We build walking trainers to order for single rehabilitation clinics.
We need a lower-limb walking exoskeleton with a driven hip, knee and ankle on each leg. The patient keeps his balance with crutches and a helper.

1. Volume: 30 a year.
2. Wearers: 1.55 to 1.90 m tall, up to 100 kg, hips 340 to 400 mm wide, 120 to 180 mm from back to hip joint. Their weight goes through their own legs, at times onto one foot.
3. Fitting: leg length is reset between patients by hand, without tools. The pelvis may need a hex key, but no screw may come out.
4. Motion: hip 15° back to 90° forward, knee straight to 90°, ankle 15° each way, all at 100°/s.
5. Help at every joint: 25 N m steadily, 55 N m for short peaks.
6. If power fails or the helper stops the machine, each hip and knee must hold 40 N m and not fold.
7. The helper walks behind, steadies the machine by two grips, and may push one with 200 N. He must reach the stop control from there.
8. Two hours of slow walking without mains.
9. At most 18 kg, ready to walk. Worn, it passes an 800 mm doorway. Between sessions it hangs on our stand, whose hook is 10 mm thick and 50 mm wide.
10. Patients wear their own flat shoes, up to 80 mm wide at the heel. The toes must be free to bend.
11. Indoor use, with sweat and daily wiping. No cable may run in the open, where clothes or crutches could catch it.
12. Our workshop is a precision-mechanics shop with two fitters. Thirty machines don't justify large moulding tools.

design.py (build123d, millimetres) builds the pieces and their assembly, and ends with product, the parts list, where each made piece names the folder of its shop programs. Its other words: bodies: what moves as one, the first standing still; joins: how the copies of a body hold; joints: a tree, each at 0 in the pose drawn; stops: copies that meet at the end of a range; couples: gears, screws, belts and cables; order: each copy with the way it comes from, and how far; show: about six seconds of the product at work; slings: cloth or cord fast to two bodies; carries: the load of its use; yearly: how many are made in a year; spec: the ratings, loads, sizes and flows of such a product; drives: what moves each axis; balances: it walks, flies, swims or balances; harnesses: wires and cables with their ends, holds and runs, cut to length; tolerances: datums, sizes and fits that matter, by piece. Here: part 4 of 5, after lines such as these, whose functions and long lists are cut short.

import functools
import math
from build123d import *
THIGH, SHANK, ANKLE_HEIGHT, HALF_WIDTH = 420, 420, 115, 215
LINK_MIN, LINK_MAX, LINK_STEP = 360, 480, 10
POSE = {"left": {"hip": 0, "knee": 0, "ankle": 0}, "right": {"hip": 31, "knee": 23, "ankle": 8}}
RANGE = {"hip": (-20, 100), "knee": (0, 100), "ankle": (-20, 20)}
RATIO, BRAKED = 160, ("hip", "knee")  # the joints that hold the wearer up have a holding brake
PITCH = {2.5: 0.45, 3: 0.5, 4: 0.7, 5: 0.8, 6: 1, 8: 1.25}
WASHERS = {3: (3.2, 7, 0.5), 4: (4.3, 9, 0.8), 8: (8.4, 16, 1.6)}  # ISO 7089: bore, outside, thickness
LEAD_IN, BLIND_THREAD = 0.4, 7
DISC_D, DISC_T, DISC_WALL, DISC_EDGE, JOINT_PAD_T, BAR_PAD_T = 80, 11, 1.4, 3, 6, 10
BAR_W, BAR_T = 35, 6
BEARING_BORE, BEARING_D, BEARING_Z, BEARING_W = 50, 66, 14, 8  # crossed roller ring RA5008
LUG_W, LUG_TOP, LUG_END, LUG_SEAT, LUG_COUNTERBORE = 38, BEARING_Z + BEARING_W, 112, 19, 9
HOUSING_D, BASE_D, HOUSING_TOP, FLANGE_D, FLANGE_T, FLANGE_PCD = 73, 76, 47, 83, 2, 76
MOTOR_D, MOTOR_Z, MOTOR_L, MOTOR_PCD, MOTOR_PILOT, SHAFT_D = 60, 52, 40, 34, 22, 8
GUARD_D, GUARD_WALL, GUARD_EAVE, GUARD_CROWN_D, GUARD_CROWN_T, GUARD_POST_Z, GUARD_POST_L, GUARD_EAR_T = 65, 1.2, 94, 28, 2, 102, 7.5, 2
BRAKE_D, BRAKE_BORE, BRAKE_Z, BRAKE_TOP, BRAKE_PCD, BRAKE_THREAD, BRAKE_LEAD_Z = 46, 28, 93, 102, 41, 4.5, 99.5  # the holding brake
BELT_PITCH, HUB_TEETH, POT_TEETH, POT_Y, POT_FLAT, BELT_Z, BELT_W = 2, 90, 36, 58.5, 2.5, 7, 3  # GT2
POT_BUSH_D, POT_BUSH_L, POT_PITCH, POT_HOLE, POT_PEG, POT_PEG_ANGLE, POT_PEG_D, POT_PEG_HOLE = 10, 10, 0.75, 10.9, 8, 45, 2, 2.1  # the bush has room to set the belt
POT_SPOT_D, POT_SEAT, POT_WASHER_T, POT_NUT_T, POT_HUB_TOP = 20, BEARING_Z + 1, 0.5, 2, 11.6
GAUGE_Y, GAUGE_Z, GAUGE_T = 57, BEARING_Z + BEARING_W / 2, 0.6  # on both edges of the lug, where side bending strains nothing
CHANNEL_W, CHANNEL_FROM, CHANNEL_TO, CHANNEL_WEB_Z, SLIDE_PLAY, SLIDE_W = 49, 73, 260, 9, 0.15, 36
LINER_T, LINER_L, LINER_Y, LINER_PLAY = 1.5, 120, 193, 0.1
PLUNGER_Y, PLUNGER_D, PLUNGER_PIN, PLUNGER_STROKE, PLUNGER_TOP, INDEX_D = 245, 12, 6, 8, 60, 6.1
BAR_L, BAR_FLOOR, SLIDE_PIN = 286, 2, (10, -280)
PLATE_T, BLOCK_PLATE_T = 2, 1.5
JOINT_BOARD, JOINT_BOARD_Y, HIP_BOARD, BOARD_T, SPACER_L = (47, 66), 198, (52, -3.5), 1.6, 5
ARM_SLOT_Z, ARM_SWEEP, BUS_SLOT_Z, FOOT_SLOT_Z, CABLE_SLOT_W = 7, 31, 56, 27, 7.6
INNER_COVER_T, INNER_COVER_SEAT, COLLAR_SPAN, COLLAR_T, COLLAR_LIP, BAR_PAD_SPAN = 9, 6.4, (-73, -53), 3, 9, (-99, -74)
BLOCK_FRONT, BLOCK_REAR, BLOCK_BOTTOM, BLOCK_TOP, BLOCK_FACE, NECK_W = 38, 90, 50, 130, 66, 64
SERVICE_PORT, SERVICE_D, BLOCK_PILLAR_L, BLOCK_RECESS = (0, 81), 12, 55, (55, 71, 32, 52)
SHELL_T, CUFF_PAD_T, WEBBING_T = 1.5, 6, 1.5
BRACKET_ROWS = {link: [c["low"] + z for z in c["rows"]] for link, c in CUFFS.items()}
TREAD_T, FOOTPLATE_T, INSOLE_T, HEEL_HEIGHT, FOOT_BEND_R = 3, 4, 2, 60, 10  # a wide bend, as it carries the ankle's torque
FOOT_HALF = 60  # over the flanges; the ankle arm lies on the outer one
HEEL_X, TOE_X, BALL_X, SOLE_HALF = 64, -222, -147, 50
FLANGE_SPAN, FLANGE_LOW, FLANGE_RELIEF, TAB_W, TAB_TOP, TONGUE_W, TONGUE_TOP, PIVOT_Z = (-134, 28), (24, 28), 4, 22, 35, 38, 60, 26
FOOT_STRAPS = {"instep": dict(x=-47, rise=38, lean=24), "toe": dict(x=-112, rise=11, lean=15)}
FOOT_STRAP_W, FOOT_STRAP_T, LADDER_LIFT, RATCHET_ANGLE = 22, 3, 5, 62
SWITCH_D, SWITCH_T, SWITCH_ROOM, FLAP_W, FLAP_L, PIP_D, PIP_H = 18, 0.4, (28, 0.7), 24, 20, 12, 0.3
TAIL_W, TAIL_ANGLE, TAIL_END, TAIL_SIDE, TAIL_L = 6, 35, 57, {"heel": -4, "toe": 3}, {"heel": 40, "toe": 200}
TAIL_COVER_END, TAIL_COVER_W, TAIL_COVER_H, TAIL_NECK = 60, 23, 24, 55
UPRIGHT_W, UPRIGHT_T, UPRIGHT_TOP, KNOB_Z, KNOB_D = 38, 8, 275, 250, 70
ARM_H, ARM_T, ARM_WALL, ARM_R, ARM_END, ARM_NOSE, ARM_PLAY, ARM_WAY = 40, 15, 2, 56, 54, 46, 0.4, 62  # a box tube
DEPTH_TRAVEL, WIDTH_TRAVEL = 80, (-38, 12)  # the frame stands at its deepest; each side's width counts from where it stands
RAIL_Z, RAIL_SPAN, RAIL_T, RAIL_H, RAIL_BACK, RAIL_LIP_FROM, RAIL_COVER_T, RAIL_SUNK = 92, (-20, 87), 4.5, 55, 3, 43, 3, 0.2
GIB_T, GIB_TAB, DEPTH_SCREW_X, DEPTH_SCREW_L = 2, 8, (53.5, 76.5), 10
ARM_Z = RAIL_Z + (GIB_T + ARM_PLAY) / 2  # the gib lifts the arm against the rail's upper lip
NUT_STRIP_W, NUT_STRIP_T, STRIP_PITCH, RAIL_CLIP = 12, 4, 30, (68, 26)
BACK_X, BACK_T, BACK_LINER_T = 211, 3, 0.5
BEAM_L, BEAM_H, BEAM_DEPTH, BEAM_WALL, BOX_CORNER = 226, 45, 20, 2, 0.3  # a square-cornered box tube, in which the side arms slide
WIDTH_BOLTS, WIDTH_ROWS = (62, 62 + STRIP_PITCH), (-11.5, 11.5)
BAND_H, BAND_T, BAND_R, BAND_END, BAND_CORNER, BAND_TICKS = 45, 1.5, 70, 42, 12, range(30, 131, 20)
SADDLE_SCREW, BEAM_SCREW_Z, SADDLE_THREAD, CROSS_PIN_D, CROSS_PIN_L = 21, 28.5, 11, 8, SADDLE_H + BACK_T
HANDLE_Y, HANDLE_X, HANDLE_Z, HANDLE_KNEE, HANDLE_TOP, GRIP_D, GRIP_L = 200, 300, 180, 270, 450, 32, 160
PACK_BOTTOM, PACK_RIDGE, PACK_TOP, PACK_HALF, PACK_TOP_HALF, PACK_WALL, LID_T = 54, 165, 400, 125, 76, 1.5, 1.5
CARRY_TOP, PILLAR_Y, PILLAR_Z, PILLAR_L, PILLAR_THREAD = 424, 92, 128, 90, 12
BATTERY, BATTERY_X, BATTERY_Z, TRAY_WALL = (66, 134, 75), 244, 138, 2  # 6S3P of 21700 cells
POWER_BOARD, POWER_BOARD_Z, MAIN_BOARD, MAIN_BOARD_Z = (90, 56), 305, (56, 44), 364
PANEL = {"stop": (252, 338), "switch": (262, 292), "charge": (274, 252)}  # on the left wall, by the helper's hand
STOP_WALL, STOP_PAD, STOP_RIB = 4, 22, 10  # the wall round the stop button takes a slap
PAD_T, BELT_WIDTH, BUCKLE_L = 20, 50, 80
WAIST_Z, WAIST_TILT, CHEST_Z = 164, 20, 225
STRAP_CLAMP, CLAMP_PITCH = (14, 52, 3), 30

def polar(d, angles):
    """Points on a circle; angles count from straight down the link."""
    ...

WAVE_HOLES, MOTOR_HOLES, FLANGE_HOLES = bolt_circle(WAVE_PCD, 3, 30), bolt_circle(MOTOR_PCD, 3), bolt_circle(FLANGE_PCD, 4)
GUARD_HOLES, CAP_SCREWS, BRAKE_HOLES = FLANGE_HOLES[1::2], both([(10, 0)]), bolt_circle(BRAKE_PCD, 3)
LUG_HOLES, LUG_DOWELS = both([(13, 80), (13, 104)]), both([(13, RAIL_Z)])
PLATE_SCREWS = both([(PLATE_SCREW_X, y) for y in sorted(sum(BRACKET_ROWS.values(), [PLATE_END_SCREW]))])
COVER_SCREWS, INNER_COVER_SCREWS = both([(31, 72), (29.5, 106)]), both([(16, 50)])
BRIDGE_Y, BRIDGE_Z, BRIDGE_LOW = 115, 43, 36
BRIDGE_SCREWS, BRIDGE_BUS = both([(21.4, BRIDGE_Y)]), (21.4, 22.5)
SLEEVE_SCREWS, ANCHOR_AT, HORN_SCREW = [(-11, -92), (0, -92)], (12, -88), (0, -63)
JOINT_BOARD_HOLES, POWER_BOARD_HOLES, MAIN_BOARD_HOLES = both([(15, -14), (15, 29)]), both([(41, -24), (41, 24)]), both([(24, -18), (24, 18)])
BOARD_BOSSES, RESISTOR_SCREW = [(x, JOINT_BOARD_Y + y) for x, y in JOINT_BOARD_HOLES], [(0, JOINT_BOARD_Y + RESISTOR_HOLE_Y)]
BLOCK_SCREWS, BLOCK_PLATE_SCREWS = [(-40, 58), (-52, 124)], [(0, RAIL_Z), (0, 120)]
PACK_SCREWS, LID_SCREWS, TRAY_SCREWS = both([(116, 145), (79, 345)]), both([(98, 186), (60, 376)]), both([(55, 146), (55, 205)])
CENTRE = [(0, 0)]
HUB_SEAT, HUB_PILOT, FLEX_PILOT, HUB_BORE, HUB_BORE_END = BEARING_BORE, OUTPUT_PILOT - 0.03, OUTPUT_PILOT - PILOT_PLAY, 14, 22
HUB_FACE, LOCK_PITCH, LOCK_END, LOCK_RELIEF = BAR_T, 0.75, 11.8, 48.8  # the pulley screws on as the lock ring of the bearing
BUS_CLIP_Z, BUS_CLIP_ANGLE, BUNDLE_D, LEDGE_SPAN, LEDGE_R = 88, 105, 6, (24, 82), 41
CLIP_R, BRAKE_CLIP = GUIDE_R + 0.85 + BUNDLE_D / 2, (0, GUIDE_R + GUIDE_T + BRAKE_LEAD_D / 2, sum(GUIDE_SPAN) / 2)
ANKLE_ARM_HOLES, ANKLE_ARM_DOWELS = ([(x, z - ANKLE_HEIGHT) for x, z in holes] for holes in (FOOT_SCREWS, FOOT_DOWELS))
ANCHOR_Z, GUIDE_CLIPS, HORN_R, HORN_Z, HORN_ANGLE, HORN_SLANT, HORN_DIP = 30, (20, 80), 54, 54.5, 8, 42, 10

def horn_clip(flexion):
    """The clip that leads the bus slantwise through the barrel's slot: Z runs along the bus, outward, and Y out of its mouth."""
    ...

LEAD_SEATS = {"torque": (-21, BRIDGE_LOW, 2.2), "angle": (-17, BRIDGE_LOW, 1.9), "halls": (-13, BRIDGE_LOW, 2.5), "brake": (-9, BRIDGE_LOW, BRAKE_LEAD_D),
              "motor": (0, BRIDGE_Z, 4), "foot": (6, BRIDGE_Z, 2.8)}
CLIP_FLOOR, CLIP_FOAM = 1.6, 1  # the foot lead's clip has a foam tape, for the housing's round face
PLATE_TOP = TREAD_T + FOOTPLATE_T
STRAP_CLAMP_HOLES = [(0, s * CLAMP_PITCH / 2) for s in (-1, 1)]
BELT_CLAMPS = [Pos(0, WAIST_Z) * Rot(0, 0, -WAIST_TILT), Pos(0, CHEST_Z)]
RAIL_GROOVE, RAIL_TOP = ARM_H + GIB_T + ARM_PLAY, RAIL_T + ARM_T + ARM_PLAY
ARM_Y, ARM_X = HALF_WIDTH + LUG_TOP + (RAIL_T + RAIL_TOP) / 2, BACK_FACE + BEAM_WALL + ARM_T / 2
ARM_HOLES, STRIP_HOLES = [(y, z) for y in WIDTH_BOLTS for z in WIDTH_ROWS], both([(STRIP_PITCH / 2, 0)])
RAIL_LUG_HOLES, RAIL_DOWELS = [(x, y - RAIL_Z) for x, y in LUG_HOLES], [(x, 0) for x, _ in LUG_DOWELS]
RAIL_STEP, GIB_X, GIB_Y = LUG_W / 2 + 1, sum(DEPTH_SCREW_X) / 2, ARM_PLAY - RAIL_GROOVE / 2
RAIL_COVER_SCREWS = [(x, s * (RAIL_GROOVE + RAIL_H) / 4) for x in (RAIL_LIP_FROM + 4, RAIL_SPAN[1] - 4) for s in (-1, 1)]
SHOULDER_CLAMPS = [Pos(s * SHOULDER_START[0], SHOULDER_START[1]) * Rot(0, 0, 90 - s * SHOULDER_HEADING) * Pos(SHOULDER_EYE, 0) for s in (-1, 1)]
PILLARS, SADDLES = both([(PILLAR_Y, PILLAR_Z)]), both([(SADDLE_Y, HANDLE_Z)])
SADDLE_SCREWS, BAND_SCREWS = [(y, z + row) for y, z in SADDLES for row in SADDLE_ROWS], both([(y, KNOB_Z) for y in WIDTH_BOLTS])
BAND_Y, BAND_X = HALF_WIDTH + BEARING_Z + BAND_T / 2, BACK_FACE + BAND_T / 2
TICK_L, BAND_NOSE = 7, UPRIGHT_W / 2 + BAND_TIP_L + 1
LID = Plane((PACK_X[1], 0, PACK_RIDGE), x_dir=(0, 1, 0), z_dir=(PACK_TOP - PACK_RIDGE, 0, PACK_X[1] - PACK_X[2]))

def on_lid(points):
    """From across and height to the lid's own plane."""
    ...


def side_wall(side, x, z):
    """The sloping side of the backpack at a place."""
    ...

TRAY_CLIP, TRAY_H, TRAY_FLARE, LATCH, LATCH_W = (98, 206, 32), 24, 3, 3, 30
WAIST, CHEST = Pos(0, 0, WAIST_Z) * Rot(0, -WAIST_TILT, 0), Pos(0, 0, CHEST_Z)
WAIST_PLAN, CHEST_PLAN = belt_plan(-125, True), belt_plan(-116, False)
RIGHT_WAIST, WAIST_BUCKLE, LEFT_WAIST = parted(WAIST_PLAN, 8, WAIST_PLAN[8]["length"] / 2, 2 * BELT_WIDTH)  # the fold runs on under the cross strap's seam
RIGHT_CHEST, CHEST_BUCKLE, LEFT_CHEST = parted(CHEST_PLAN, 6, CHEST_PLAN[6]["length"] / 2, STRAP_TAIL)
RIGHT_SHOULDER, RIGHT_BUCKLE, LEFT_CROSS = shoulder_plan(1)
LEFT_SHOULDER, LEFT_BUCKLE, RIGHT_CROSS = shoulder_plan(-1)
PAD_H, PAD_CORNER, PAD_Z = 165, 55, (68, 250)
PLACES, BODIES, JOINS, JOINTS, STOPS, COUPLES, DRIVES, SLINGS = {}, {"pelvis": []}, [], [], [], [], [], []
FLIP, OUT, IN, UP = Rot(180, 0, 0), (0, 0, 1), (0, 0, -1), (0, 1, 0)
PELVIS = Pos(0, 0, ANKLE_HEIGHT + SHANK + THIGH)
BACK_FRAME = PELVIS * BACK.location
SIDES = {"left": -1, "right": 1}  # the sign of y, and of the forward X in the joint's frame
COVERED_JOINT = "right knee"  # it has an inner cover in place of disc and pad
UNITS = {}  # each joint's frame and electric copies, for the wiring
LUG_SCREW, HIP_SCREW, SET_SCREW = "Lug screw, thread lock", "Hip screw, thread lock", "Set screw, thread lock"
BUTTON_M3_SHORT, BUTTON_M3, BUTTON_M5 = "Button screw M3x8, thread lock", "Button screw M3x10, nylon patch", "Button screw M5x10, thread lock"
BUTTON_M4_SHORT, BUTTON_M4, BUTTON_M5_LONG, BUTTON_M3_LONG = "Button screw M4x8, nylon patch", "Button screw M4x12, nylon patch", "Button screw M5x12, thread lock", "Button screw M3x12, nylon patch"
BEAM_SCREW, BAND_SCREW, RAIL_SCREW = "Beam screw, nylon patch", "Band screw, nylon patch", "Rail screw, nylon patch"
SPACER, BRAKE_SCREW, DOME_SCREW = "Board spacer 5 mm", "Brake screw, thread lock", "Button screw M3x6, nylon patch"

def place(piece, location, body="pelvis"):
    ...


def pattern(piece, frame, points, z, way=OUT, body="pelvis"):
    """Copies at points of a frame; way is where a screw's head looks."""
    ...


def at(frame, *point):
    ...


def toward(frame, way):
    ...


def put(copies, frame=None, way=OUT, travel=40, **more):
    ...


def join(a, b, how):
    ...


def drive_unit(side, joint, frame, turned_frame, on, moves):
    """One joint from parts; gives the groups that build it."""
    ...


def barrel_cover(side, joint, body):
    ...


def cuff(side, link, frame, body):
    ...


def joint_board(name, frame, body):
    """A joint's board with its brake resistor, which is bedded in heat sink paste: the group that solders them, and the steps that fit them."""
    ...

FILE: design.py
def link_unit(side, link, above, below, length):
    """The telescope between two joints: its frame, and what goes on after the wiring."""
    name, upper, lower = f"{side} {link}", f"{side} upper {link}", f"{side} lower {link}"
    top, unit = UNITS[f"{side} {above}"], UNITS[f"{side} {below}"]
    bar, frame = top["turned"], unit["frame"]
    channel, plate = place("Link channel", frame, lower), place("Channel plate", frame * Pos(0, 0, -SLIDE_PLAY - PLATE_T), lower)
    pin = join(place("Slide stop pin", bar * Pos(*SLIDE_PIN, -2), upper), top["arm"], "press")
    board_group, board_steps = joint_board(f"{side} {below}", frame * Pos(0, JOINT_BOARD_Y, BEARING_Z), lower)
    top["anchor"], unit["bridge"] = place("Cable anchor", bar, upper), place("Wire bridge", frame, lower)
    liners = [place("Slide liner", frame * Pos(s * (BAR_W / 2 + LINER_PLAY), LINER_Y, BAR_T / 2) * Rot(0, s * 90, 0), lower) for s in (-1, 1)]
    plunger_frame = frame * Pos(0, PLUNGER_Y) * Rot(0, 0, 90 - 90 * SIDES[side])
    plunger, lever = place("Index plunger", plunger_frame, lower), place("Plunger lever", plunger_frame, f"{name} plunger")
    JOINTS.extend([{"name": f"{name} length", "type": "slide", "on": upper, "moves": lower, "at": at(frame, 0, 220, BAR_T / 2), "axis": toward(frame, (0, -1, 0)),
                    "range": [LINK_MIN - length, LINK_MAX - length], "after": {f"{name} plunger": PLUNGER_STROKE}, "holds_by": [lever, top["arm"]], "lifted": True},
                   {"name": f"{name} plunger", "type": "slide", "on": lower, "moves": f"{name} plunger", "at": at(plunger_frame, 0, 0, 30), "axis": toward(frame, OUT),
                    "range": [0, PLUNGER_STROKE], "holds_by": [lever, plunger]}])
    STOPS.extend({"joint": f"{name} length", "at": end - length, "between": [pin, plate]} for end in (LINK_MIN, LINK_MAX))
    under = -SLIDE_PLAY - PLATE_T
    built = [put(pin, frame, IN, 20), board_group,
             {"group": f"{name} channel", "steps": [
                 put(channel), put([join(d, channel, "press") for d in pattern("Dowel 4x12", frame, LUG_DOWELS, BAR_T + 2, OUT, lower)], frame),
                 put(f"@{side} {below} drive", frame), put(pattern(LUG_SCREW, frame, LUG_HOLES, LUG_SEAT, OUT, lower), frame, OUT, 100),
                 *board_steps, put(pattern(BUTTON_M3_SHORT, frame, BOARD_BOSSES, BEARING_Z + BOARD_T, OUT, lower), frame, OUT, 100), put(liners, frame, IN)]},
             put(f"@{name} channel", frame), put(plate, frame, IN),
             put(pattern(BUTTON_M3_SHORT, frame, [p for p in PLATE_SCREWS if p[1] not in BRACKET_ROWS[link]], under, IN, lower), frame, IN),
             put(top["anchor"], frame), put(pattern("Tapping screw 2.9x13", bar, [ANCHOR_AT], 0, IN, upper), frame, IN),
             put(unit["bridge"], frame, OUT, 100), put(pattern("Tapping screw 2.9x19", frame, BRIDGE_SCREWS, under, IN, lower), frame, IN)]
    if link == "shank":
        built.append(put(place("Sleeve collar", bar, upper), frame, IN))
    screw, seat = ("Tapping screw 2.9x19", -COLLAR_T) if link == "shank" else ("Tapping screw 2.9x13", 0)
    built.append(put(pattern(screw, bar, [HORN_SCREW], seat, IN, upper), frame, IN))
    dressed = [put(place("Link sleeve", bar, upper), frame, OUT, 120), put(pattern("Tapping screw 2.9x13", bar, SLEEVE_SCREWS, 0, IN, upper), frame, IN),
               *barrel_cover(side, below, lower), put(pattern("Tapping screw 2.9x9.5", frame, COVER_SCREWS, under, IN, lower), frame, IN),
               put([plunger, lever], frame, OUT, 120)]
    if f"{side} {below}" == COVERED_JOINT:
        dressed += [put(place("Knee inner cover", frame, lower), frame, IN), put(pattern("Tapping screw 2.9x9.5", frame, INNER_COVER_SCREWS, -INNER_COVER_SEAT, IN, lower), frame, IN)]
    dressed += cuff(side, link, frame, lower)
    if link == "shank":
        dressed.append(put(join(place("Bar pad", bar * Pos(0, 0, -BAR_PAD_T), upper), top["arm"], "glue"), frame, IN))
    return built, dressed


def foot_unit(side):
    body, s, unit = f"{side} foot", SIDES[side], UNITS[f"{side} ankle"]
    frame = unit["foot"] = unit["turned"] * side_frame(s, 0).inverse() * Pos(0, -s * FOOT_HALF, -ANKLE_HEIGHT)
    plate = unit["plate"] = place(f"{side.title()} footplate", frame, body)
    film = frame * Pos(0, 0, PLATE_TOP + SWITCH_T / 2) * (Pos() if s > 0 else FLIP)
    unit["heel"], unit["toe"] = (join(place(piece, film, body), plate, "glue") for piece in ("Heel switch", "Toe switch"))
    footbed = join(place("Footbed", frame, body), plate, "glue")  # on adhesive tape; it peels off to reach the switches
    tread = join(place("Tread", frame, body), plate, "glue")
    toe = join(place("Toe pad", frame * Pos(0, 0, TREAD_T), body), tread, "glue")
    insole = join(join(place("Toe insole", frame * Pos(0, 0, PLATE_TOP), body), toe, "glue"), plate, "glue")
    steps = [put(plate), put([unit["heel"], unit["toe"]], frame, OUT, 70), put(footbed, frame, OUT, 70), put(tread, frame, IN), put(toe, frame), put(insole, frame)]
    for name, strap in FOOT_STRAPS.items():
        pivots = frame * Pos(strap["x"], 0, PIVOT_Z) * Rot(0, -strap["lean"], 0) * Plane((0, 0, 0), x_dir=(0, -1, 0), z_dir=(-1, 0, 0)).location
        arch = pivots * Pos(0, strap["rise"])
        steps.append(put([place(f"{name.title()} strap", arch, body), place(f"{name.title()} ladder strap", arch * Pos(0, LADDER_LIFT), body),
                          place("Ratchet buckle", arch * Rot(0, 0, RATCHET_ANGLE) * Pos(FOOT_HALF + FOOT_STRAP_T, 0), body)], pivots, UP, 70))
        for way in (-1, 1):
            eye = pivots * Rot(0, way * 90, 0) * Pos(0, 0, FOOT_HALF + FOOT_STRAP_T)
            steps += [put(place("Washer M4", eye, body), eye), put(place(BUTTON_M4_SHORT, eye * Pos(0, 0, WASHERS[4][2]), body), eye)]
    spot = unit["frame"] * Rot(0, 0, -90 - 70 * s) * Pos(HOUSING_D / 2, 0, FOOT_SLOT_Z) * Rot(0, 90, 0)
    tails = frame * Pos(HEEL_X - SOLE_HALF, 0, PLATE_TOP) * Rot(0, 0, s * TAIL_ANGLE)
    unit["clip"] = (join(place("Cable clip", spot, f"{side} lower shank"), unit["housing"], "glue"), spot)
    unit["tails"] = (join(place("Tail cover", tails, body), plate, "glue"), tails)
    dowels = [join(join(pin, unit["arm"], "press"), plate, "press") for pin in pattern("Dowel 5x10", unit["turned"], ANKLE_ARM_DOWELS, -FOOTPLATE_T, OUT, body)]
    return [{"group": body, "steps": steps}, put(f"@{body}", frame, IN, 60), put(*unit["clip"], OUT, 10),
            put(pattern(BUTTON_M5, unit["turned"], ANKLE_ARM_HOLES, -FOOTPLATE_T, IN, body), unit["turned"], IN, 20), put(dowels, unit["turned"])]


def side_frame(s, y=HALF_WIDTH):
    return Plane((0, s * y, 0), x_dir=(-s, 0, 0), z_dir=(0, s, 0)).location


def handed(side, z):
    """A right-hand pelvic piece turned over serves on the left."""
    return PELVIS * Pos(0, 0, z) * (FLIP if side == "left" else Pos())


def board_on_spacers(piece, frame, holes):
    return [put(pattern(SPACER, frame, holes, -SPACER_L), frame), put(place(piece, frame), frame), put(pattern(BUTTON_M3, frame, holes, BOARD_T), frame)]


def hip_block(side):
    """One side of the pelvis: its frame, and what goes on after the wiring."""
    s, body, unit = SIDES[side], f"{side} hip block", UNITS[f"{side} hip"]
    hip = unit["frame"]

    def on_rail(points):
        return [(-s * x, RAIL_Z + y) for x, y in points]

    along, deck = hip * Pos(0, RAIL_Z, LUG_TOP) * Rot(0, 0, 90 + 90 * s), LUG_TOP + RAIL_TOP + RAIL_COVER_T
    rail, upright = place("Hip rail", along, body), place("Upright", hip * Pos(0, 0, BAR_T), body)
    arm, bellows, band = place("Side arm", handed(side, ARM_Z)), place("Bellows", handed(side, ARM_Z), body), place("Back band", handed(side, KNOB_Z))
    lid = place("Rail cover", hip * Pos(0, RAIL_Z, deck - RAIL_COVER_T / 2) * Rot(0, 90 + 90 * s, 0) * Pos(0, 0, -RAIL_COVER_T / 2), body)
    under = hip * Pos(-s * GIB_X, RAIL_Z + GIB_Y, ARM_Y - HALF_WIDTH) * Rot(90, 0, 0)
    gib, knob = place("Rail gib", under * Pos(0, 0, -GIB_T), body), place("Clamp knob", hip * Pos(0, KNOB_Z, BEARING_Z + BAND_T + WASHERS[8][2]), body)
    spot = hip * Pos(*on_rail([RAIL_CLIP])[0], deck) * Rot(0, 0, -90 * s)
    unit["clip"] = (join(place("Bus clip", spot, body), lid, "glue"), spot)
    board = hip * Pos(*on_rail([HIP_BOARD])[0], deck + SPACER_L) * Rot(0, 0, 90 * s)
    board_group, board_steps = joint_board(f"{side} hip", board, body)
    # The depth is set with the knob and, by a key from below, the two rail screws slackened.
    JOINTS.append({"name": f"{side} depth", "type": "slide", "on": "pelvis", "moves": body, "at": at(handed(side, ARM_Z), GIB_X, ARM_Y, 0), "axis": [1, 0, 0],
                   "range": [0, DEPTH_TRAVEL], "holds_by": [gib, arm], "lifted": True})
    STOPS.extend({"joint": f"{side} depth", "at": end, "between": [knob, band]} for end in (0, DEPTH_TRAVEL))
    unit["bellows"] = bellows
    SLINGS.append([bellows, body, "pelvis"])
    strips = pattern("Nut strip", BACK_FRAME, [(s * sum(WIDTH_BOLTS) / 2, ARM_Z + row) for row in WIDTH_ROWS], BEAM_WALL + ARM_WALL)
    nose = handed(side, KNOB_Z) * Pos(-BAND_NOSE, BAND_Y) * Rot(90, 0, 0)
    built = [board_group,
             {"group": f"{side} arm", "steps": [put(arm), put([join(nuts, arm, "glue") for nuts in strips], hip, IN, 70)]},
             {"group": f"{side} side", "steps": [
                 put(rail), put(f"@{side} hip drive", hip, IN, 120),
                 put(upright, hip, IN), put([join(d, upright, "press") for d in pattern("Dowel 4x20", hip, LUG_DOWELS, BAR_T + 0.1, OUT, body)], hip, IN, 60),
                 put(pattern(HIP_SCREW, along, RAIL_LUG_HOLES, RAIL_T - RAIL_SUNK, OUT, body), hip, OUT, 100),
                 put(f"@{side} arm", along, (1, 0, 0), 60), put(gib, hip, OUT, 100), put(lid, hip, OUT, 100),
                 put(pattern(BUTTON_M3_SHORT, hip, on_rail(RAIL_COVER_SCREWS), deck, OUT, body), hip, OUT, 100),
                 put(pattern(RAIL_SCREW, under, [(x - GIB_X, 0) for x in DEPTH_SCREW_X], DEPTH_SCREW_L, OUT, body), under, OUT, 20),
                 put(*unit["clip"]), put(bellows, in_place="threaded"), put(pattern(SPACER, board, JOINT_BOARD_HOLES, -SPACER_L, OUT, body), hip), *board_steps,
                 put(pattern("Washer M3", board, JOINT_BOARD_HOLES, BOARD_T, OUT, body), hip), put(pattern(BUTTON_M3, board, JOINT_BOARD_HOLES, BOARD_T + WASHERS[3][2], OUT, body), hip)]},
             put(f"@{side} side", hip, OUT, 120),
             put(pattern(BEAM_SCREW, BACK_FRAME, [(s * y, ARM_Z + z) for y, z in ARM_HOLES], -BACK_T, IN), BACK_FRAME, IN),
             put(band, hip, OUT, 120), put(join(place("Band tip", nose), band, "glue"), nose, (-1, 0, 0), 20),
             put(place("Washer M8", hip * Pos(0, KNOB_Z, BEARING_Z + BAND_T), body), hip), put(knob, hip),
             put(place("Nut strip", BACK_FRAME * Pos(s * sum(WIDTH_BOLTS) / 2, KNOB_Z, BAND_T)), BACK_FRAME),
             put(pattern(BAND_SCREW, BACK_FRAME, [(s * y, KNOB_Z) for y in WIDTH_BOLTS], -BACK_T, IN), BACK_FRAME, IN)]
    cover = place(f"{side.title()} hip block cover", hip, body)
    plate = place("Hip block plate", hip * (Pos(0, 0, BAR_T - BLOCK_PLATE_T) if s > 0 else Pos(0, 0, BAR_T) * Rot(0, 180, 0)), body)
    join(bellows, cover, "glue")  # hook and loop at both ends
    pillars, inner = [(s * x, y) for x, y in BLOCK_SCREWS], BAR_T - BLOCK_PLATE_T
    return built, [put(plate, hip, IN), put(pattern(BUTTON_M4_SHORT, hip, BLOCK_PLATE_SCREWS, inner, IN, body), hip, IN),
                   put(pattern("Block pillar", hip, pillars, BAR_T, OUT, body), hip, OUT, 120), put(pattern(BUTTON_M4_SHORT, hip, pillars, inner, IN, body), hip, IN),
                   *barrel_cover(side, "hip", body), put(cover, hip, OUT, 120),
                   put(pattern(BUTTON_M4, hip, pillars, BLOCK_FACE, OUT, body), hip, OUT, 120),
                   put(join(place("Service plug", hip * Pos(*SERVICE_PORT, BLOCK_FACE - 3), body), cover, "press"), hip, OUT, 120),
                   put(join(place("Hip pad", hip * Pos(-s * 26, 90, inner - PAD_T), body), plate, "glue"), hip, IN)]  # hook and loop

def leg(side):
    s, pose = SIDES[side], POSE[side]
    hip = PELVIS * side_frame(s)
    thigh = hip * Rot(0, 0, s * pose["hip"])
    knee = thigh * Pos(0, -THIGH)
    shank = knee * Rot(0, 0, -s * pose["knee"])
    ankle = shank * Pos(0, -SHANK)
    built = [*drive_unit(side, "hip", hip, thigh, f"{side} hip block", f"{side} upper thigh"),
             *drive_unit(side, "knee", knee, shank, f"{side} lower thigh", f"{side} upper shank"),
             *drive_unit(side, "ankle", ankle, ankle * Rot(0, 0, s * pose["ankle"]), f"{side} lower shank", f"{side} foot")]
    dressed = []
    for link in (hip_block(side), link_unit(side, "thigh", "hip", "knee", THIGH), link_unit(side, "shank", "knee", "ankle", SHANK)):
        built += link[0]
        dressed += link[1]
    built += foot_unit(side)
    return built, [put(*UNITS[f"{side} ankle"]["tails"], (1, 0, 0)), *dressed]


BACK_PLATE = place("Back plate", BACK_FRAME)
POWER_FRAME, MAIN_FRAME = BACK_FRAME * Pos(0, POWER_BOARD_Z, SPACER_L), BACK_FRAME * Pos(0, MAIN_BOARD_Z, SPACER_L)
WALLS = {name: PELVIS * side_wall(-1, *spot).location for name, spot in PANEL.items()}


def pelvic_frame():
    beam, handle, tray = place("Rear beam", BACK_FRAME * Pos(0, ARM_Z)), place("Handle bar", PELVIS), place("Battery tray", BACK_FRAME)
    liner = join(place("Back plate liner", BACK_FRAME * Pos(0, 0, -BACK_T - BACK_LINER_T)), BACK_PLATE, "glue")
    steps = [put(BACK_PLATE), put(liner, BACK_FRAME, IN), put(join(beam, BACK_PLATE, "glue"), BACK_FRAME), put(handle, BACK_FRAME)]
    for s, (y, z) in zip(SIDES.values(), SADDLES):
        top = PELVIS * Pos(HANDLE_X, s * HANDLE_Y, HANDLE_TOP)
        saddle = join(place("Handle saddle", BACK_FRAME * Pos(y, z)), beam, "glue")  # bedded in epoxy, so that it has no play on the beam
        steps += [put(saddle, BACK_FRAME), put(pattern(BUTTON_M5_LONG, BACK_FRAME, [p for p in SADDLE_SCREWS if p[0] == y], -BACK_T, IN), BACK_FRAME, IN),
                  put(join(join(place("Cross pin", BACK_FRAME * Pos(y, z)), saddle, "press"), handle, "press"), BACK_FRAME),
                  put(join(place("Foam grip", top), handle, "glue"), top, OUT, 200), put(join(place("Handle cap", top), handle, "glue"), top)]
    return [*steps, *board_on_spacers("Power board", POWER_FRAME, POWER_BOARD_HOLES), *board_on_spacers("Main board", MAIN_FRAME, MAIN_BOARD_HOLES),
            put(pattern("Pillar", BACK_FRAME, PILLARS, 0), BACK_FRAME), put(pattern(BUTTON_M4_SHORT, BACK_FRAME, PILLARS, -BACK_T, IN), BACK_FRAME, IN), put(tray, BACK_FRAME, OUT, 120),
            put(pattern("Tapping screw 2.9x9.5", BACK_FRAME, TRAY_SCREWS, -BACK_T, IN), BACK_FRAME, IN),
            put(join(place("Battery", PELVIS * Pos(BATTERY_X, 0, BATTERY_Z)), tray, "snap"), PELVIS, OUT, 90)]


def backpack():
    shell, lid = place("Backpack shell", PELVIS), PELVIS * LID.location
    JOINS.extend([UNITS[f"{side} hip"]["bellows"], shell, "glue"] for side in SIDES)
    steps = [put(shell), put([join(i, shell, "press") for i in pattern("Insert M4", lid, on_lid(LID_SCREWS), 0)], lid),  # knurled, and set hot
             put(join(place("Power switch", WALLS["switch"]), shell, "snap"), WALLS["switch"])]
    plain = PACK_WALL * math.cos(math.atan2(PACK_HALF - PACK_TOP_HALF, PACK_TOP - PACK_RIDGE))
    for piece, nut, wall, thickness in (("Stop button", "Panel nut M16", WALLS["stop"], STOP_WALL), ("Charge socket", "Panel nut M8", WALLS["charge"], plain)):
        steps += [put(place(piece, wall), wall), put(pattern(nut, wall, CENTRE, -thickness, IN), wall, IN)]
    return [{"group": "backpack", "steps": steps}, put("@backpack", BACK_FRAME, OUT, 130),
            put(pattern("Tapping screw 2.9x9.5", BACK_FRAME, PACK_SCREWS, -BACK_T, IN), BACK_FRAME, IN),
            put(pattern("Backpack screw, nylon patch", BACK_FRAME, PILLARS, PILLAR_L + 8), BACK_FRAME)]


def backpack_lid():
    lid = PELVIS * LID.location
    return [put(place("Backpack lid", lid), lid), put(pattern(BUTTON_M4_SHORT, lid, on_lid(LID_SCREWS), LID_T), lid)]


def body_harness():
    steps = [put([join(place("Back pad", PELVIS * Pos(0, 0, z)), BACK_PLATE, "glue") for z in PAD_Z], BACK_FRAME, IN, 20)]  # hook and loop
    blocks = {side: f"{side} hip block" for side in SIDES}
    waist = {side: place(f"{side.title()} waist belt", PELVIS * WAIST) for side in SIDES}
    chest = {side: place("Chest belt", handed(side, CHEST_Z), blocks[side]) for side in SIDES}
    shoulder = {side: place(f"{side.title()} shoulder strap", PELVIS) for side in SIDES}
    cross = {side: join(place(f"{side.title()} cross strap", PELVIS), waist[side], "sew") for side in SIDES}
    SLINGS.extend([*([waist[side], "pelvis", blocks[side]] for side in SIDES), [chest["left"], *blocks.values()]])
    # A socket's strap is sewn round its bar and a plug's is drawn through its ladder lock; the chest belt is drawn through both.
    for frame, near, how, far, body in ((WAIST * WAIST_BUCKLE, waist["right"], "sew", waist["left"], "pelvis"), (CHEST * CHEST_BUCKLE, chest["right"], "tie", chest["left"], blocks["right"]),
                                        (LEFT_BUCKLE, shoulder["left"], "sew", cross["right"], "pelvis"), (RIGHT_BUCKLE, shoulder["right"], "sew", cross["left"], "pelvis")):
        steps.append(put([join(place("Buckle socket", PELVIS * frame, body), near, how), join(place("Buckle plug", PELVIS * frame, body), far, "tie")], PELVIS * frame))
    steps += [put(strap, in_place="threaded") for strap in (*waist.values(), *chest.values())]
    flank = Plane(CHEST_PLAN[2]["start"], x_dir=CHEST_PLAN[2]["heading"], z_dir=CHEST_PLAN[2]["normal"]).offset(WEBBING_T / 2).location
    steps += [put(join(place("Belt sleeve", handed(side, CHEST_Z) * flank, blocks[side]), belt, "sew"), handed(side, CHEST_Z) * flank) for side, belt in chest.items()]
    steps += [put(strap, in_place="threaded") for strap in (*shoulder.values(), *cross.values())]
    seats = [(UNITS[f"{side} hip"]["frame"] * Pos(0, 0, BAR_T) * (clamp * FLIP if s > 0 else Rot(0, 180, 0) * clamp), blocks[side]) for side, s in SIDES.items() for clamp in BELT_CLAMPS]
    for seat, body in seats + [(BACK_FRAME * Pos(0, 0, -BACK_T) * clamp * FLIP, "pelvis") for clamp in SHOULDER_CLAMPS]:
        steps += [put(place("Strap clamp", seat * Pos(0, 0, WEBBING_T), body), seat, OUT, 15),
                  put(pattern(BUTTON_M4, seat, STRAP_CLAMP_HOLES, WEBBING_T + STRAP_CLAMP[2], OUT, body), seat, OUT, 15)]
    return steps


FRAME_STEPS, LEGS = pelvic_frame(), [leg(side) for side in SIDES]
ORDER = [*FRAME_STEPS, *LEGS[0][0], *LEGS[1][0], *LEGS[0][1], *LEGS[1][1], *backpack(), *body_harness(), *backpack_lid()]
FRAME_DONE = LEGS[1][0][-1]["put"][-1]


# ================================================================ wiring
# Rails: the battery gives 22.2 V (25.2 full) through a 20 A fuse. The drive rail passes a MOSFET switch and a 10 A time-lag fuse for each leg.
#   LOGIC has a switch and a 2 A fuse of its own, so that sensors and controllers stay on when the drive rail is cut.
#   5 V, 0.6 A, from LOGIC: a step-down converter on the power board (main board, stop loop) and one on each joint board (Hall sensors).
#   3.3 V, 0.6 A: a regulator on the main board and on each joint board (controller, potentiometer, gauges).
# Each motor: the 9 A bridge of its joint board, J3, by the "motor" lead; its Hall sensors: J4, by the "halls" lead.
# Each potentiometer: J5, by the "angle" lead. Each pair of half bridges: J6 and an instrument amplifier, by the "torque" lead.
# Heel and toe switches: J7 of the ankle's board, by the "foot" lead. There are no fans.
# Each holding brake, at hips and knees: the solenoid driver of its joint board, J8, by the "brake" lead, from the drive rail through a 1 A fuse: 0.6 A to lift it, then 0.2 A.
#   It is lifted only while that joint's bridge runs. Its springs close it on a stop, a fault, or the loss of either rail.
# Stop button, J5 of the power board: one contact opens ENABLE, which turns all six bridges and the brakes' drivers off; the other opens the drive rail's switch.
#   Whenever a bridge is off, with or without supply, its motor feeds a brake resistor, which is screwed to the link's metal.
# Within 15 degrees of a range's end a joint may run toward it at 100 degrees a second, whose 3 J the buffer takes at under 76 N m.
#   The main board watches this, and pulls ENABLE down if a joint is faster: the brakes then slow it before it meets the stop.
# The boards' lamps are for service, and are seen with the lid or cover off.
BUS = [("+24V", 1, "AWG20 red"), ("+24V", 2, "AWG20 red"), ("GND", 5, "AWG20 black"), ("GND", 6, "AWG20 black"),
       ("CANH", 3, "AWG26 yellow"), ("CANL", 7, "AWG26 green"), ("ENABLE", 4, "AWG26 white"), ("LOGIC", 8, "AWG26 orange")]
LEADS = {"motor": ("J3", "AWG20", 4.2, [("PHASE_A", 4, "red"), ("PHASE_B", 1, "black"), ("PHASE_C", 3, "white")]),
         "halls": ("J4", "AWG28", 0.02, [("+5V", 1, "green"), ("GND", 2, "blue"), ("HALL1", 3, "yellow"), ("HALL2", 4, "brown"), ("HALL3", 5, "grey")]),
         "angle": ("J5", "AWG28", 0.01, [("+3V3", 1, "red"), ("WIPER", 2, "white"), ("GND", 3, "black")])}
GAUGE_WIRES = [("+3V3", "board.1", "near.1", "red"), ("GAUGE_P", "board.2", "near.2", "green"), ("GAUGE_N", "board.3", "far.2", "white"), ("GND", "board.4", "near.3", "black"),
               ("+3V3", "near.1", "far.1", "red"), ("GND", "near.3", "far.3", "black")]
# Free lengths: of the leads before and behind the bridge, of those at the hips, and of the bus to a motor's clip and round that motor
LINK_LEADS = {"motor": (54, 84), "halls": (91, 86), "angle": (98, 68)}
HIP_LEADS = {"left": {"motor": 70, "halls": 110, "angle": 105, "torque": 80}, "right": {"motor": 70, "halls": 90, "angle": 100, "torque": 80}}
BUS_LENGTHS = {"left hip": (115, 196), "right hip": (136, 196), "left knee": (149, 184), "right knee": (150, 184)}
PELVIC_LENGTHS, FOOT_LOOP = {"left": (125, 428, 124), "right": (135, 428, 148)}, 125  # to the tray, through the bellows, and on to the board
BRAKE_LENGTHS = {"left hip": (110, 27), "right hip": (80, 27), "left knee": (80, 105, 27), "right knee": (80, 105, 27)}  # from the board, hold by hold
SLIDE_LOOP, HORN_LOOP, GAUGE_LEAD, GAUGE_TAILS, PLUG_X = 202, 66, 105, {"hip": (38, 90), "knee": (78, 102), "ankle": (78, 102)}, 14.3
DOWN, ACROSS, HIP_ROW = (0, -1, 0), (1, 0, 0), RAIL_Z + HIP_BOARD[1]


def socket(board, ref, **more):
    return {"board": board, "ref": ref, **more}


def terminal(copy, by, frame, point, out, pitch, row=ACROSS):
    return {"on": copy, "by": by, "at": at(frame, *point), "out": toward(frame, out), "row": toward(frame, row), "pitch": pitch}


def hold(frame, point, along, **how):
    return {**how, "at": at(frame, *point), "along": toward(frame, along)}


def way(frame, *points):
    return [at(frame, *p) for p in points]


def round_joint(r, angle, z):
    return (*polar(2 * r, [angle])[0], z)


def joint_leads(side, joint):
    name, s = f"{side} {joint}", SIDES[side]
    unit = UNITS[name]
    frame, outlet = unit["frame"], (GUARD_D / 2, MOTOR_Z + 4)
    ends = {"motor": terminal(unit["stator"], "lead", frame, (4.5, *outlet), UP, 2.1), "halls": terminal(unit["stator"], "lead", frame, (-4.5, *outlet), UP, 1.1),
            "angle": terminal(unit["pot"], "solder", frame, (0, POT_Y, LUG_TOP + 12), OUT, 2.5)}
    if joint == "hip":
        ways = {"motor": [(2 * s, 81, 56), (4, 66, 55), (4.5, 48, 56)], "halls": [(-50 * s, HIP_ROW - 8 * s, 61), (-28 * s, 66, 61), (-4.5, 48, 57)],
                "angle": [(-56 * s, HIP_ROW - 5 * s, 60), (-36 * s, 76, 58), (-26 * s, 59, 56), (-6 * s, 58, 46)]}
        holds, via = {lead: {} for lead in LEADS}, {lead: [HIP_LEADS[side][lead], *way(frame, *ways[lead])] for lead in LEADS}
    else:
        holds = {lead: {"bridge": hold(frame, (x, BRIDGE_Y, z), DOWN, by=unit["bridge"])} for lead, (x, z, _) in LEAD_SEATS.items()}
        via = {lead: [before, *way(frame, (LEAD_SEATS[lead][0], 138, 33)), "bridge", behind] for lead, (before, behind) in LINK_LEADS.items()}
    return [{"name": f"{name} {lead}", "after": FRAME_DONE, "ends": {"board": socket(unit["board"], ref), "unit": ends[lead]}, "holds": holds[lead],
             "runs": [{"via": ["board", *via[lead], "unit"], "cover": "twisted"}],
             "wires": [[net, f"board.{pin}", f"unit.{k}", f"{size} {colour} silicone", amps] for k, (net, pin, colour) in enumerate(wires, 1)]}
            for lead, (ref, size, amps, wires) in LEADS.items()]


def torque_lead(side, joint):
    """It parts for the half bridges on the lug's two edges: over the lug at the hips, at the wire bridge in the links."""
    name, s = f"{side} {joint}", SIDES[side]
    unit, near = UNITS[name], -s if joint == "hip" else -1
    frame, (x, z, _) = unit["frame"], LEAD_SEATS["torque"]
    ends = {end: terminal(unit["gauges"][k], "solder", frame, (k * (LUG_W / 2 + GAUGE_T), GAUGE_Y, GAUGE_Z), (k, 0, 0), 2, UP) for end, k in (("near", near), ("far", -near))}
    if joint == "hip":
        fork = hold(frame, (31 * near, 57, 46), IN)
        via = [HIP_LEADS[side]["torque"], *way(frame, (62 * near, HIP_ROW - 3 * s, 60), (38 * near, 74, 60), (32 * near, 60, 57))]
        over = [(20 * near, 54, 37), (-20 * near, 54, 36)]
    else:
        fork = hold(frame, (x, BRIDGE_Y, z), DOWN, by=unit["bridge"])
        via, over = [GAUGE_LEAD, *way(frame, (x, 138, 33))], [(-16, 92, 30), (-4, 77, 27), (16, 68, 26)]
    return {"name": f"{name} torque", "after": FRAME_DONE, "ends": {"board": socket(unit["board"], "J6"), **ends}, "holds": {"fork": fork},
            "runs": [{"via": run, "cover": "twisted"} for run in (["board", *via, "fork"], ["fork", GAUGE_TAILS[joint][0], *way(frame, (29 * near, GAUGE_Y + 2, 24)), "near"],
                                                                  ["fork", GAUGE_TAILS[joint][1], *way(frame, *over, (-29 * near, GAUGE_Y + 2, 23)), "far"])],
            "wires": [[net, a, b, f"AWG28 {colour} silicone", 0.01] for net, a, b, colour in GAUGE_WIRES]}


def brake_lead(side, joint):
    """It rises beside the carrier through the guide's small clip, and enters by the vent."""
    name, s = f"{side} {joint}", SIDES[side]
    unit, (x, z, _), (*before, to_brake) = UNITS[name], LEAD_SEATS["brake"], BRAKE_LENGTHS[name]
    frame = unit["frame"]
    holds = {"clip": hold(frame, BRAKE_CLIP, OUT, by=unit["guide"])}
    if joint == "hip":
        via = [*before, *way(frame, *([(-34, 62, 60), (-14, 52, 60)] if s > 0 else [(36, 100, 61), (22, 74, 61), (4, 52, 61)]), (0, 38, 66))]
    else:
        holds["bridge"] = hold(frame, (x, BRIDGE_Y, z), DOWN, by=unit["bridge"])
        via = [before[0], *way(frame, (-16, 176, 29), (x, 138, 33)), "bridge", before[1], *way(frame, (-5, 70, 46), (0, 46, 60), (0, 37, 69))]
    return {"name": f"{name} brake", "after": FRAME_DONE, "holds": holds,
            "ends": {"board": socket(unit["board"], "J8"), "unit": terminal(unit["brake"], "lead", frame, (0, BRAKE_D / 2, BRAKE_LEAD_Z), UP, 1.1)},
            "runs": [{"via": ["board", *via, "clip", to_brake, *way(frame, (0, BRAKE_CLIP[1] + 0.5, GUARD_EAVE + 1)), "unit"], "cover": "twisted"}],
            "wires": [[net, f"board.{pin}", f"unit.{pin}", f"AWG28 {colour} silicone", 0.25] for pin, (net, colour) in enumerate((("COIL_24V", "red"), ("COIL", "blue")), 1)]}


def bus(name, source, board, holds, via, amps, renamed=None):
    nets = {net: f"{first}>{net}" for net, first in (renamed or {}).items()}
    return {"name": name, "after": FRAME_DONE, "ends": {"above": source, "below": socket(board, "J1", keyed="both bus sockets are wired alike")}, "holds": holds,
            "runs": [{"via": ["above", *via, "below"], "cover": "braid"}],
            "wires": [[nets.get(net, net), f"above.{pin}", f"below.{pin}", f"{wire} silicone", amps / 2 if "20" in wire else 0.2] for net, pin, wire in BUS]}


def pelvic_bus(side):
    s, unit = SIDES[side], UNITS[f"{side} hip"]
    ref, can = {"left": ("J2", "CAN1"), "right": ("J3", "CAN2")}[side]
    level, plug = RAIL_Z + RAIL_CLIP[1], HIP_ROW - PLUG_X * s
    holds = {"tray": hold(BACK_FRAME, (s * TRAY_CLIP[0], *TRAY_CLIP[1:]), DOWN, by="Battery tray-1"),
             "rail": hold(unit["clip"][1], (0, 0, CLIP_FLOOR + BUNDLE_D / 2), UP, by=unit["clip"][0])}
    # A bow beside the battery takes up what the bellows gives back in a shallow or narrow frame.
    to_tray, to_rail, to_board = PELVIC_LENGTHS[side]
    via = [to_tray, *way(PELVIS, (254, 48 * s, 282), (248, 84 * s, 244)), "tray",
           to_rail, *way(PELVIS, (264, 92 * s, 160), (270, 80 * s, 124), (252, 96 * s, 104), (238, 130 * s, 106), (236, 176 * s, level), (212, 237 * s, level), (154, 262 * s, level)), "rail",
           to_board, *way(unit["frame"], (-30 * s, level, 53), (0, level + 4, 57), (18 * s, (level + 4 + plug) / 2, 58), (4 * s, plug, 57))]
    return bus(f"{side} pelvic bus", socket("Power board-1", ref, keyed="each lead reaches its own side only"), unit["board"], holds, via, 10,
               {"+24V": f"{side.upper()}_24V", "CANH": f"{can}H", "CANL": f"{can}L"})


def link_bus(side, link, above, below, length):
    """From one joint's board round its motor, down the bar, and in a rolling loop to the next board."""
    top, unit, s = UNITS[f"{side} {above}"], UNITS[f"{side} {below}"], SIDES[side]
    frame, k, bent = top["frame"], top["sign"], POSE[side][above]
    holds = {"clip": hold(frame, round_joint(CLIP_R, BUS_CLIP_ANGLE * k, BUS_CLIP_Z), round_joint(1, (BUS_CLIP_ANGLE - 90) * k, 0), by=top["guide"]),
             "horn": hold(top["turned"] * horn_clip(k), (0, 0, 0), OUT, **{"tie" if above == "knee" else "by": top["anchor"]}),
             **{name: hold(top["turned"] * Pos(0, -along), (*ANCHOR_AT, ANCHOR_Z), DOWN, tie=top["anchor"]) for name, along in zip(("anchor", "guide"), GUIDE_CLIPS)}}
    to_clip, round_motor = BUS_LENGTHS[f"{side} {above}"]
    if above == "hip":
        start = [to_clip, *way(frame, (12 * s, HIP_ROW + PLUG_X * s - 5, 57), (22 * s, 56, 56))]
    else:
        holds["bridge"] = hold(frame, (BRIDGE_BUS[0], BRIDGE_Y, BRIDGE_BUS[1]), DOWN, by=top["bridge"])
        start = [42, "bridge", to_clip, *way(frame, *([(26, 80, 28), (25, 55, 40)] if k > 0 else [(22, 92, 38), (4, 70, 56), (-16, 54, 58)]))]
    turn = (bent + RANGE[above][0]) / 2 - 45  # the loop rolls round the brake carrier at half the joint's pace
    loop = [round_joint(CLIP_R + 1, k * a, z) for a, z in ((65, BUS_CLIP_Z), (32 + turn / 2, BUS_CLIP_Z), (turn, BUS_CLIP_Z), (turn - 22, (BUS_CLIP_Z + BUS_SLOT_Z) / 2), (turn, BUS_SLOT_Z))]
    bottom = JOINT_BOARD_Y - 61 - (LINK_MAX - length) / 2
    via = [*start, *way(frame, (15 * k, 39, 63), (21 * k, 30, 82)), "clip", round_motor, *way(frame, *loop), "horn", HORN_LOOP, *way(top["turned"], (4, -76, 42)), "anchor",
           GUIDE_CLIPS[1] - GUIDE_CLIPS[0], "guide", SLIDE_LOOP, *way(unit["frame"], (13, 170, 30), (14, bottom + 15, 30), (0, bottom, 29), (-15, bottom + 15, 28), (-PLUG_X, 145, 20))]
    return bus(f"{side} {link} bus", socket(top["board"], "J2", keyed="both bus sockets are wired alike"), unit["board"], holds, via, 8.4 if above == "hip" else 4.2)


def foot_lead(side):
    s, unit = SIDES[side], UNITS[f"{side} ankle"]
    frame, (clip, spot), (cover, tails), (x, z, d) = unit["frame"], unit["clip"], unit["tails"], LEAD_SEATS["foot"]
    ends = {name: terminal(unit[name], "solder", tails, (TAIL_NECK, s * (v + 0.5), SWITCH_T), OUT, 2.5, UP) for name, v in TAIL_SIDE.items()}
    holds = {"bridge": hold(frame, (x, BRIDGE_Y, z), DOWN, by=unit["bridge"]), "housing": hold(spot, (0, 0, CLIP_FOAM + CLIP_FLOOR + d / 2), UP, by=clip),
             "neck": hold(tails, (TAIL_NECK, 0, TAIL_COVER_H - 1.5), IN, by=cover, after=cover)}
    via = ["board", 120, *way(frame, (-4, 216, 29), (2, 170, 31)), "bridge", 150, *way(frame, (-8 * s, 80, 50), (-30 * s, 45, 36), (-43.3 * s, 0, 28)), "housing",
           FOOT_LOOP, *way(frame, round_joint(47, -40 * s, FOOT_SLOT_Z), (-42 * s, -54, 6), (-56 * s, -64, -22)), "neck"]
    return {"name": f"{side} foot", "after": FRAME_DONE, "ends": {"board": socket(unit["board"], "J7"), **ends}, "holds": holds,
            "runs": [{"via": via, "cover": "sleeve"}, *(["neck", 24, name] for name in TAIL_SIDE)],
            "wires": [[net, f"board.{pin}", end, "AWG28 black silicone", 0.01] for pin, (net, end) in enumerate((("HEEL", "heel.1"), ("GND", "heel.2"), ("TOE", "toe.1"), ("GND", "toe.2")), 1)]}


def backpack_lead(name, ref, end, length, points, wires, amps, after="@backpack"):
    return {"name": name, "after": after, "ends": {"board": socket("Power board-1", ref), "unit": end}, "runs": [["board", length, *way(PELVIS, *points), "unit"]],
            "wires": [[net, f"board.{pin}", f"unit.{k}", f"{wire} silicone", amps] for k, (net, pin, wire) in enumerate(wires, 1)]}


LINK_NETS = zip(("+5V", "GND", "CAN1H", "CAN1L", "CAN2H", "CAN2L", "ENABLE", "VSENSE"), ("red", "black", "yellow", "green", "orange", "blue", "white", "grey"))
HARNESSES = [
    backpack_lead("battery", "J1", terminal("Battery-1", "lead", PELVIS, (280, 0, BATTERY_Z + BATTERY[2]), OUT, 7.2, UP), 130, [(274, 0, 274)],
                  [("GND", 1, "AWG12 black"), ("BATTERY", 2, "AWG12 red")], 20),
    backpack_lead("power switch", "J4", terminal("Power switch-1", "spade 4.8", WALLS["switch"], (0, 0, -17.1), IN, 7), 95, [(250, -38, 316), (262, -55, 290)],
                  [("ON", 1, "AWG22 orange"), ("GND", 2, "AWG22 black")], 0.01),
    backpack_lead("stop button", "J5", terminal("Stop button-1", "solder", WALLS["stop"], (0, 0, -26), IN, 3.2), 75, [(248, -34, 328)],
                  [("STOP", 1, "AWG24 red"), ("ENABLE", 2, "AWG24 white"), ("ARMED", 3, "AWG24 yellow"), ("ON", 4, "AWG24 orange")], 0.01),
    backpack_lead("charger", "J6", terminal("Charge socket-1", "solder", WALLS["charge"], (0, 0, -13), IN, 4), 150, [(268, -38, 304), (278, -50, 262), (274, -76, 249)],
                  [("CHARGE", 1, "AWG20 red"), ("GND", 2, "AWG20 black")], 2),
    backpack_lead("main board", "J7", socket("Main board-1", "J1"), 55, [(250, 0, 337)],
                  [(net, pin, f"AWG26 {colour}") for pin, (net, colour) in enumerate(LINK_NETS, 1)], 0.2, FRAME_DONE),
    *(harness for side in SIDES for harness in (pelvic_bus(side), link_bus(side, "thigh", "hip", "knee", THIGH), link_bus(side, "shank", "knee", "ankle", SHANK), foot_lead(side))),
    *(lead for side in SIDES for joint in RANGE for lead in (*joint_leads(side, joint), torque_lead(side, joint))),
    *(brake_lead(side, joint) for side in SIDES for joint in BRAKED),
]

# ================================================================ the list of pieces
SATIN, BLACK, CLOTH, BRIGHT, ANODISED = "#262a31 plastic", "#17191c plastic", "#16171a fabric", "aluminium", "#1b1d21 anodised aluminium"
MOTOR = "flat brushless motor EC 60 flat, 60 across, 24 V 100 W, 0.22 N m, 4250 rpm, with Hall sensors, shaft at both ends"
BRAKE = "spring-applied holding brake 0.35 N m, 46 x 9, coil 24 V 40 ohm, lifts at 18 V, stays lifted at 5 V"
GEAR = "strain wave gear CSD-20-160, size 20, ratio 160"
BEARING = "crossed roller bearing RA5008UU, 50 x 66 x 8, sealed"
POT = "precision potentiometer 10 kohm, 340 degrees, bush M10 x 0.75 with locating peg, shaft 6 with a flat"
PLUNGER = "cam-action index plunger GN 612-6-M12x1.5, spring loaded"
BINDING = "ratchet strap set, 22 mm, for bindings"


def thread(d, x, y, z0, z1, male=True, pitch=None):
    return {"male": male, "d": d, "pitch": pitch or PITCH[d], "from": [x, y, z0], "to": [x, y, z1]}


def bought(name, material, grams, finish=None, threads=None):
    return {"bought": name, "material": material, "grams": grams, "finish": finish or material, **({"threads": threads} if threads else {})}


MADE = [
    ("aluminium 7075-T6", BRIGHT, ["Joint housing", "Output hub", "Link bar", "Ankle arm", "Link channel", "Input hub", "Bearing clamp ring", "Hip rail", "Stop block"]),
    ("aluminium 6061-T6", BRIGHT, ["Motor flange", "Brake carrier", "Joint cap", "Upright", "Rear beam", "Handle saddle", "Side arm", "Rail cover"]),
    ("aluminium 7075-T6", ANODISED, ["Back plate", "Thigh cuff band", "Shank cuff band"]),
    ("aluminium 6061-T6", ANODISED, ["Channel plate", "Hip block plate", "Thigh cuff bracket", "Shank cuff bracket", "Strap clamp", "Handle bar"]),
    ("aluminium 5052-H32", BRIGHT, ["Back band", "Right footplate", "Left footplate"]),
    ("stainless steel 304", "stainless steel", ["Nut strip", "Rail gib"]),
    ("TPU", "black rubber", ["Stop buffer"]),
    ("PC V0", BLACK, ["Back plate liner"]),
    ("acetal (POM)", "white plastic", ["Slide liner"]),
    ("PA12", SATIN, ["Right knee cover", "Left knee cover", "Right ankle cover", "Left ankle cover", "Right hip cover", "Left hip cover", "Link sleeve"]),
    ("PA12", SATIN, ["Right hip block cover", "Left hip block cover", "Backpack shell", "Backpack lid", "Handle cap", "Knee inner cover", "Sleeve collar"]),
    ("PA12", BLACK, ["Motor guard", "Loop guide", "Mirrored loop guide", "Cable anchor", "Wire bridge", "Battery tray", "Tail cover", "Band tip"]),
    ("PA12", "#dcd9d2 plastic", ["Joint disc"]),
    ("PA12", "#66727e plastic", ["Footbed"]),
    ("rubber", "#4d5761 rubber", ["Tread"]),
    ("rubber", "#66727e rubber", ["Toe pad", "Toe insole"]),
    ("ABS", SATIN, ["Thigh cuff", "Shank cuff"]),
    ("foam", "#141d23 foam", ["Thigh cuff pad", "Shank cuff pad", "Joint pad", "Bar pad", "Back pad", "Hip pad", "Foam grip"]),
    ("fabric", CLOTH, ["Thigh strap", "Shank strap", "Thigh buckle strap", "Shank buckle strap", "Right waist belt", "Left waist belt", "Chest belt"]),
    ("fabric", CLOTH, ["Right shoulder strap", "Left shoulder strap", "Right cross strap", "Left cross strap", "Belt sleeve"]),
    ("FR4", "green", ["Joint board", "Power board", "Main board"]),
]
BOUGHT = {
    "Motor stator": bought(MOTOR, "steel", 225, "copper", [thread(4, x, y, MOTOR_Z, MOTOR_Z + 8, False) for x, y in MOTOR_HOLES]),
    "Motor rotor": bought(MOTOR, "steel", 132, "zinc steel"),  # the faces of motor, brake and gear are to be confirmed from their makers' drawings
    "Holding brake": bought(BRAKE, "steel", 55, "zinc steel", [thread(2.5, x, y, BRAKE_TOP, BRAKE_TOP - BRAKE_THREAD, False) for x, y in BRAKE_HOLES]),
    "Brake disc": bought(BRAKE, "aluminium", 3.5, "#4a4038 plastic"),
    "Circular spline": bought(GEAR, "steel", 70, "blackened steel"),
    "Flexspline": bought(GEAR, "steel", 20),
    "Wave generator": bought(GEAR, "steel", 40),
    "Bearing outer ring": bought(BEARING, "steel", 47),
    "Bearing inner ring": bought(BEARING, "steel", 33),
    "Shaft seal": bought("radial lip seal 8 x 22 x 4, NBR", "rubber NBR", 2.5, "black rubber"),
    "Hub O-ring": bought("ORING 47.5x1.5", "rubber NBR", 0.3, "black rubber"),
    "Flange O-ring": bought("ORING 67.5x1.5", "rubber NBR", 0.5, "black rubber"),

    "Potentiometer": bought(POT, "PBT-GF30", 13, "#23508c plastic", [thread(POT_BUSH_D, 0, 0, LUG_TOP, LUG_TOP - POT_BUSH_L, pitch=POT_PITCH)]),
    "Panel nut M10": bought("panel nut M10 x 0.75", "brass", 1.2, "nickel", [thread(POT_BUSH_D, 0, 0, 0, POT_NUT_T, False, POT_PITCH)]),
    "Toothed washer M10": bought("internal tooth lock washer 10.2 x 15 x 0.5", "spring steel", 0.3, "zinc steel"),
    "Brake resistor": bought("power film resistor 2.5 ohm 100 W, TO-247, insulated back", "PBT-GF30", 5, BLACK),
    "Potentiometer shaft": bought(POT, "stainless steel", 4),
    "Hub pulley": bought("GT2 pulley ring, 90 teeth, thread M50 x 0.75, thread lock", "aluminium", 10,  # pulley stock, threaded and stepped to order
                         threads=[thread(HUB_SEAT, 0, 0, LOCK_END, HUB_FACE + LEAD_IN, False, LOCK_PITCH)]),
    "Sensor pulley": bought("GT2 pulley, 36 teeth, flanged, D-bore 6, push-on", "acetal (POM)", 2.5, "white plastic"),
    "Sensor belt": bought("GT2 toothed belt, 248 x 3", "rubber", 1, "black rubber"),
    "Strain gauge bridge": bought("foil strain gauge, half bridge 350 ohm, torque sensor", "PET", 0.2, "#c98a2b plastic"),
    "Index plunger": bought(PLUNGER, "steel", 28, "zinc steel", [thread(PLUNGER_D, 0, 0, BEARING_Z, BAR_T + 0.5, pitch=1.5)]),
    "Plunger lever": bought(PLUNGER, "steel", 30, "zinc steel"),
    "Service plug": bought("push-in blanking plug 12, knurled", "aluminium", 2),
    "Thigh buckle": bought("contoured side-release buckle, 30 mm", "acetal (POM)", 11, BLACK),
    "Shank buckle": bought("contoured side-release buckle, 25 mm", "acetal (POM)", 8, BLACK),
    "Thigh strap clip": bought("webbing end clip, 30 mm", "acetal (POM)", 4, BLACK),
    "Shank strap clip": bought("webbing end clip, 25 mm", "acetal (POM)", 4, BLACK),
    "Thigh strap keeper": bought("elastic webbing keeper loop, 54 x 25", "fabric", 2, CLOTH),
    "Shank strap keeper": bought("elastic webbing keeper loop, 34 x 16", "fabric", 1, CLOTH),
    "Buckle socket": bought("side-release buckle, 50 mm, a ladder lock in each half", "acetal (POM)", 13, BLACK),
    "Buckle plug": bought("side-release buckle, 50 mm, a ladder lock in each half", "acetal (POM)", 13, BLACK),
    "Instep strap": bought(BINDING, "TPU", 24, "black rubber"),
    "Toe strap": bought(BINDING, "TPU", 22, "black rubber"),
    "Instep ladder strap": bought(BINDING, "TPU", 14, "black rubber"),
    "Toe ladder strap": bought(BINDING, "TPU", 12, "black rubber"),
    "Ratchet buckle": bought(BINDING, "aluminium", 26, "chrome"),
    "Heel switch": bought(f"film pressure switch, 18 mm, closes at 35 N, tail {TAIL_L['heel']}", "PET", 0.3, BLACK),
    "Toe switch": bought(f"film pressure switch, 18 mm, closes at 35 N, tail {TAIL_L['toe']}", "PET", 0.8, BLACK),
    "Bellows": bought("rectangular way bellows 70 x 42 x 230, coated fabric", "fabric", 35, "#2b2d31 fabric"),
    "Clamp knob": bought("fluted mushroom knob 70 mm with stud M8 x 10", "PA6", 50, "#0d0e11 plastic", [thread(8, 0, 0, 0, -10)]),
    "Battery": bought("lithium-ion battery pack 6S3P 22.2 V 15 Ah 333 Wh, with protection board (BMS) and thermistor", "PVC", 1320, "#2a62b0 plastic"),
    "Pillar": bought("hexagon spacer M4 x 90, female-female", "aluminium", 13, threads=[thread(4, 0, 0, 0, PILLAR_THREAD, False), thread(4, 0, 0, PILLAR_L, PILLAR_L - PILLAR_THREAD, False)]),
    "Block pillar": bought("hexagon spacer M4 x 55, female-female", "aluminium", 7.7, threads=[thread(4, 0, 0, 0, PILLAR_THREAD, False), thread(4, 0, 0, BLOCK_PILLAR_L, BLOCK_PILLAR_L - PILLAR_THREAD, False)]),
    "Cable clip": bought("self-adhesive cable clip for 3 mm, on foam tape", "PA6", 0.2, BLACK),
    "Bus clip": bought("self-adhesive cable clip for 6 mm", "PA6", 0.4, BLACK),
    "Stop pin": bought("hardened dowel pin ISO 8734, 5 m6 x 20", "bearing steel 100Cr6", 3.1, "steel"),
    "Cross pin": bought(f"slotted spring pin ISO 8752, {CROSS_PIN_D} x {CROSS_PIN_L}", "spring steel", 8, "blackened steel"),
    "Board spacer 5 mm": bought("round spacer 6 x 3.2 x 5", "aluminium", 0.3),
    "Stop button": bought("emergency stop button 16 mm, latching, 2 NC 30 V 3 A", "PA6", 20, "#c0281e plastic", [thread(16, 0, 0, 0, -10, pitch=1)]),
    "Panel nut M16": bought("panel nut M16 x 1", "PA6", 1, BLACK, [thread(16, 0, 0, 0, 3, False, 1)]),
    "Power switch": bought("SWITCH rocker", "PA6", 5, BLACK),
    "Charge socket": bought("JACK 5.5x2.1", "brass", 4, "nickel"),
}
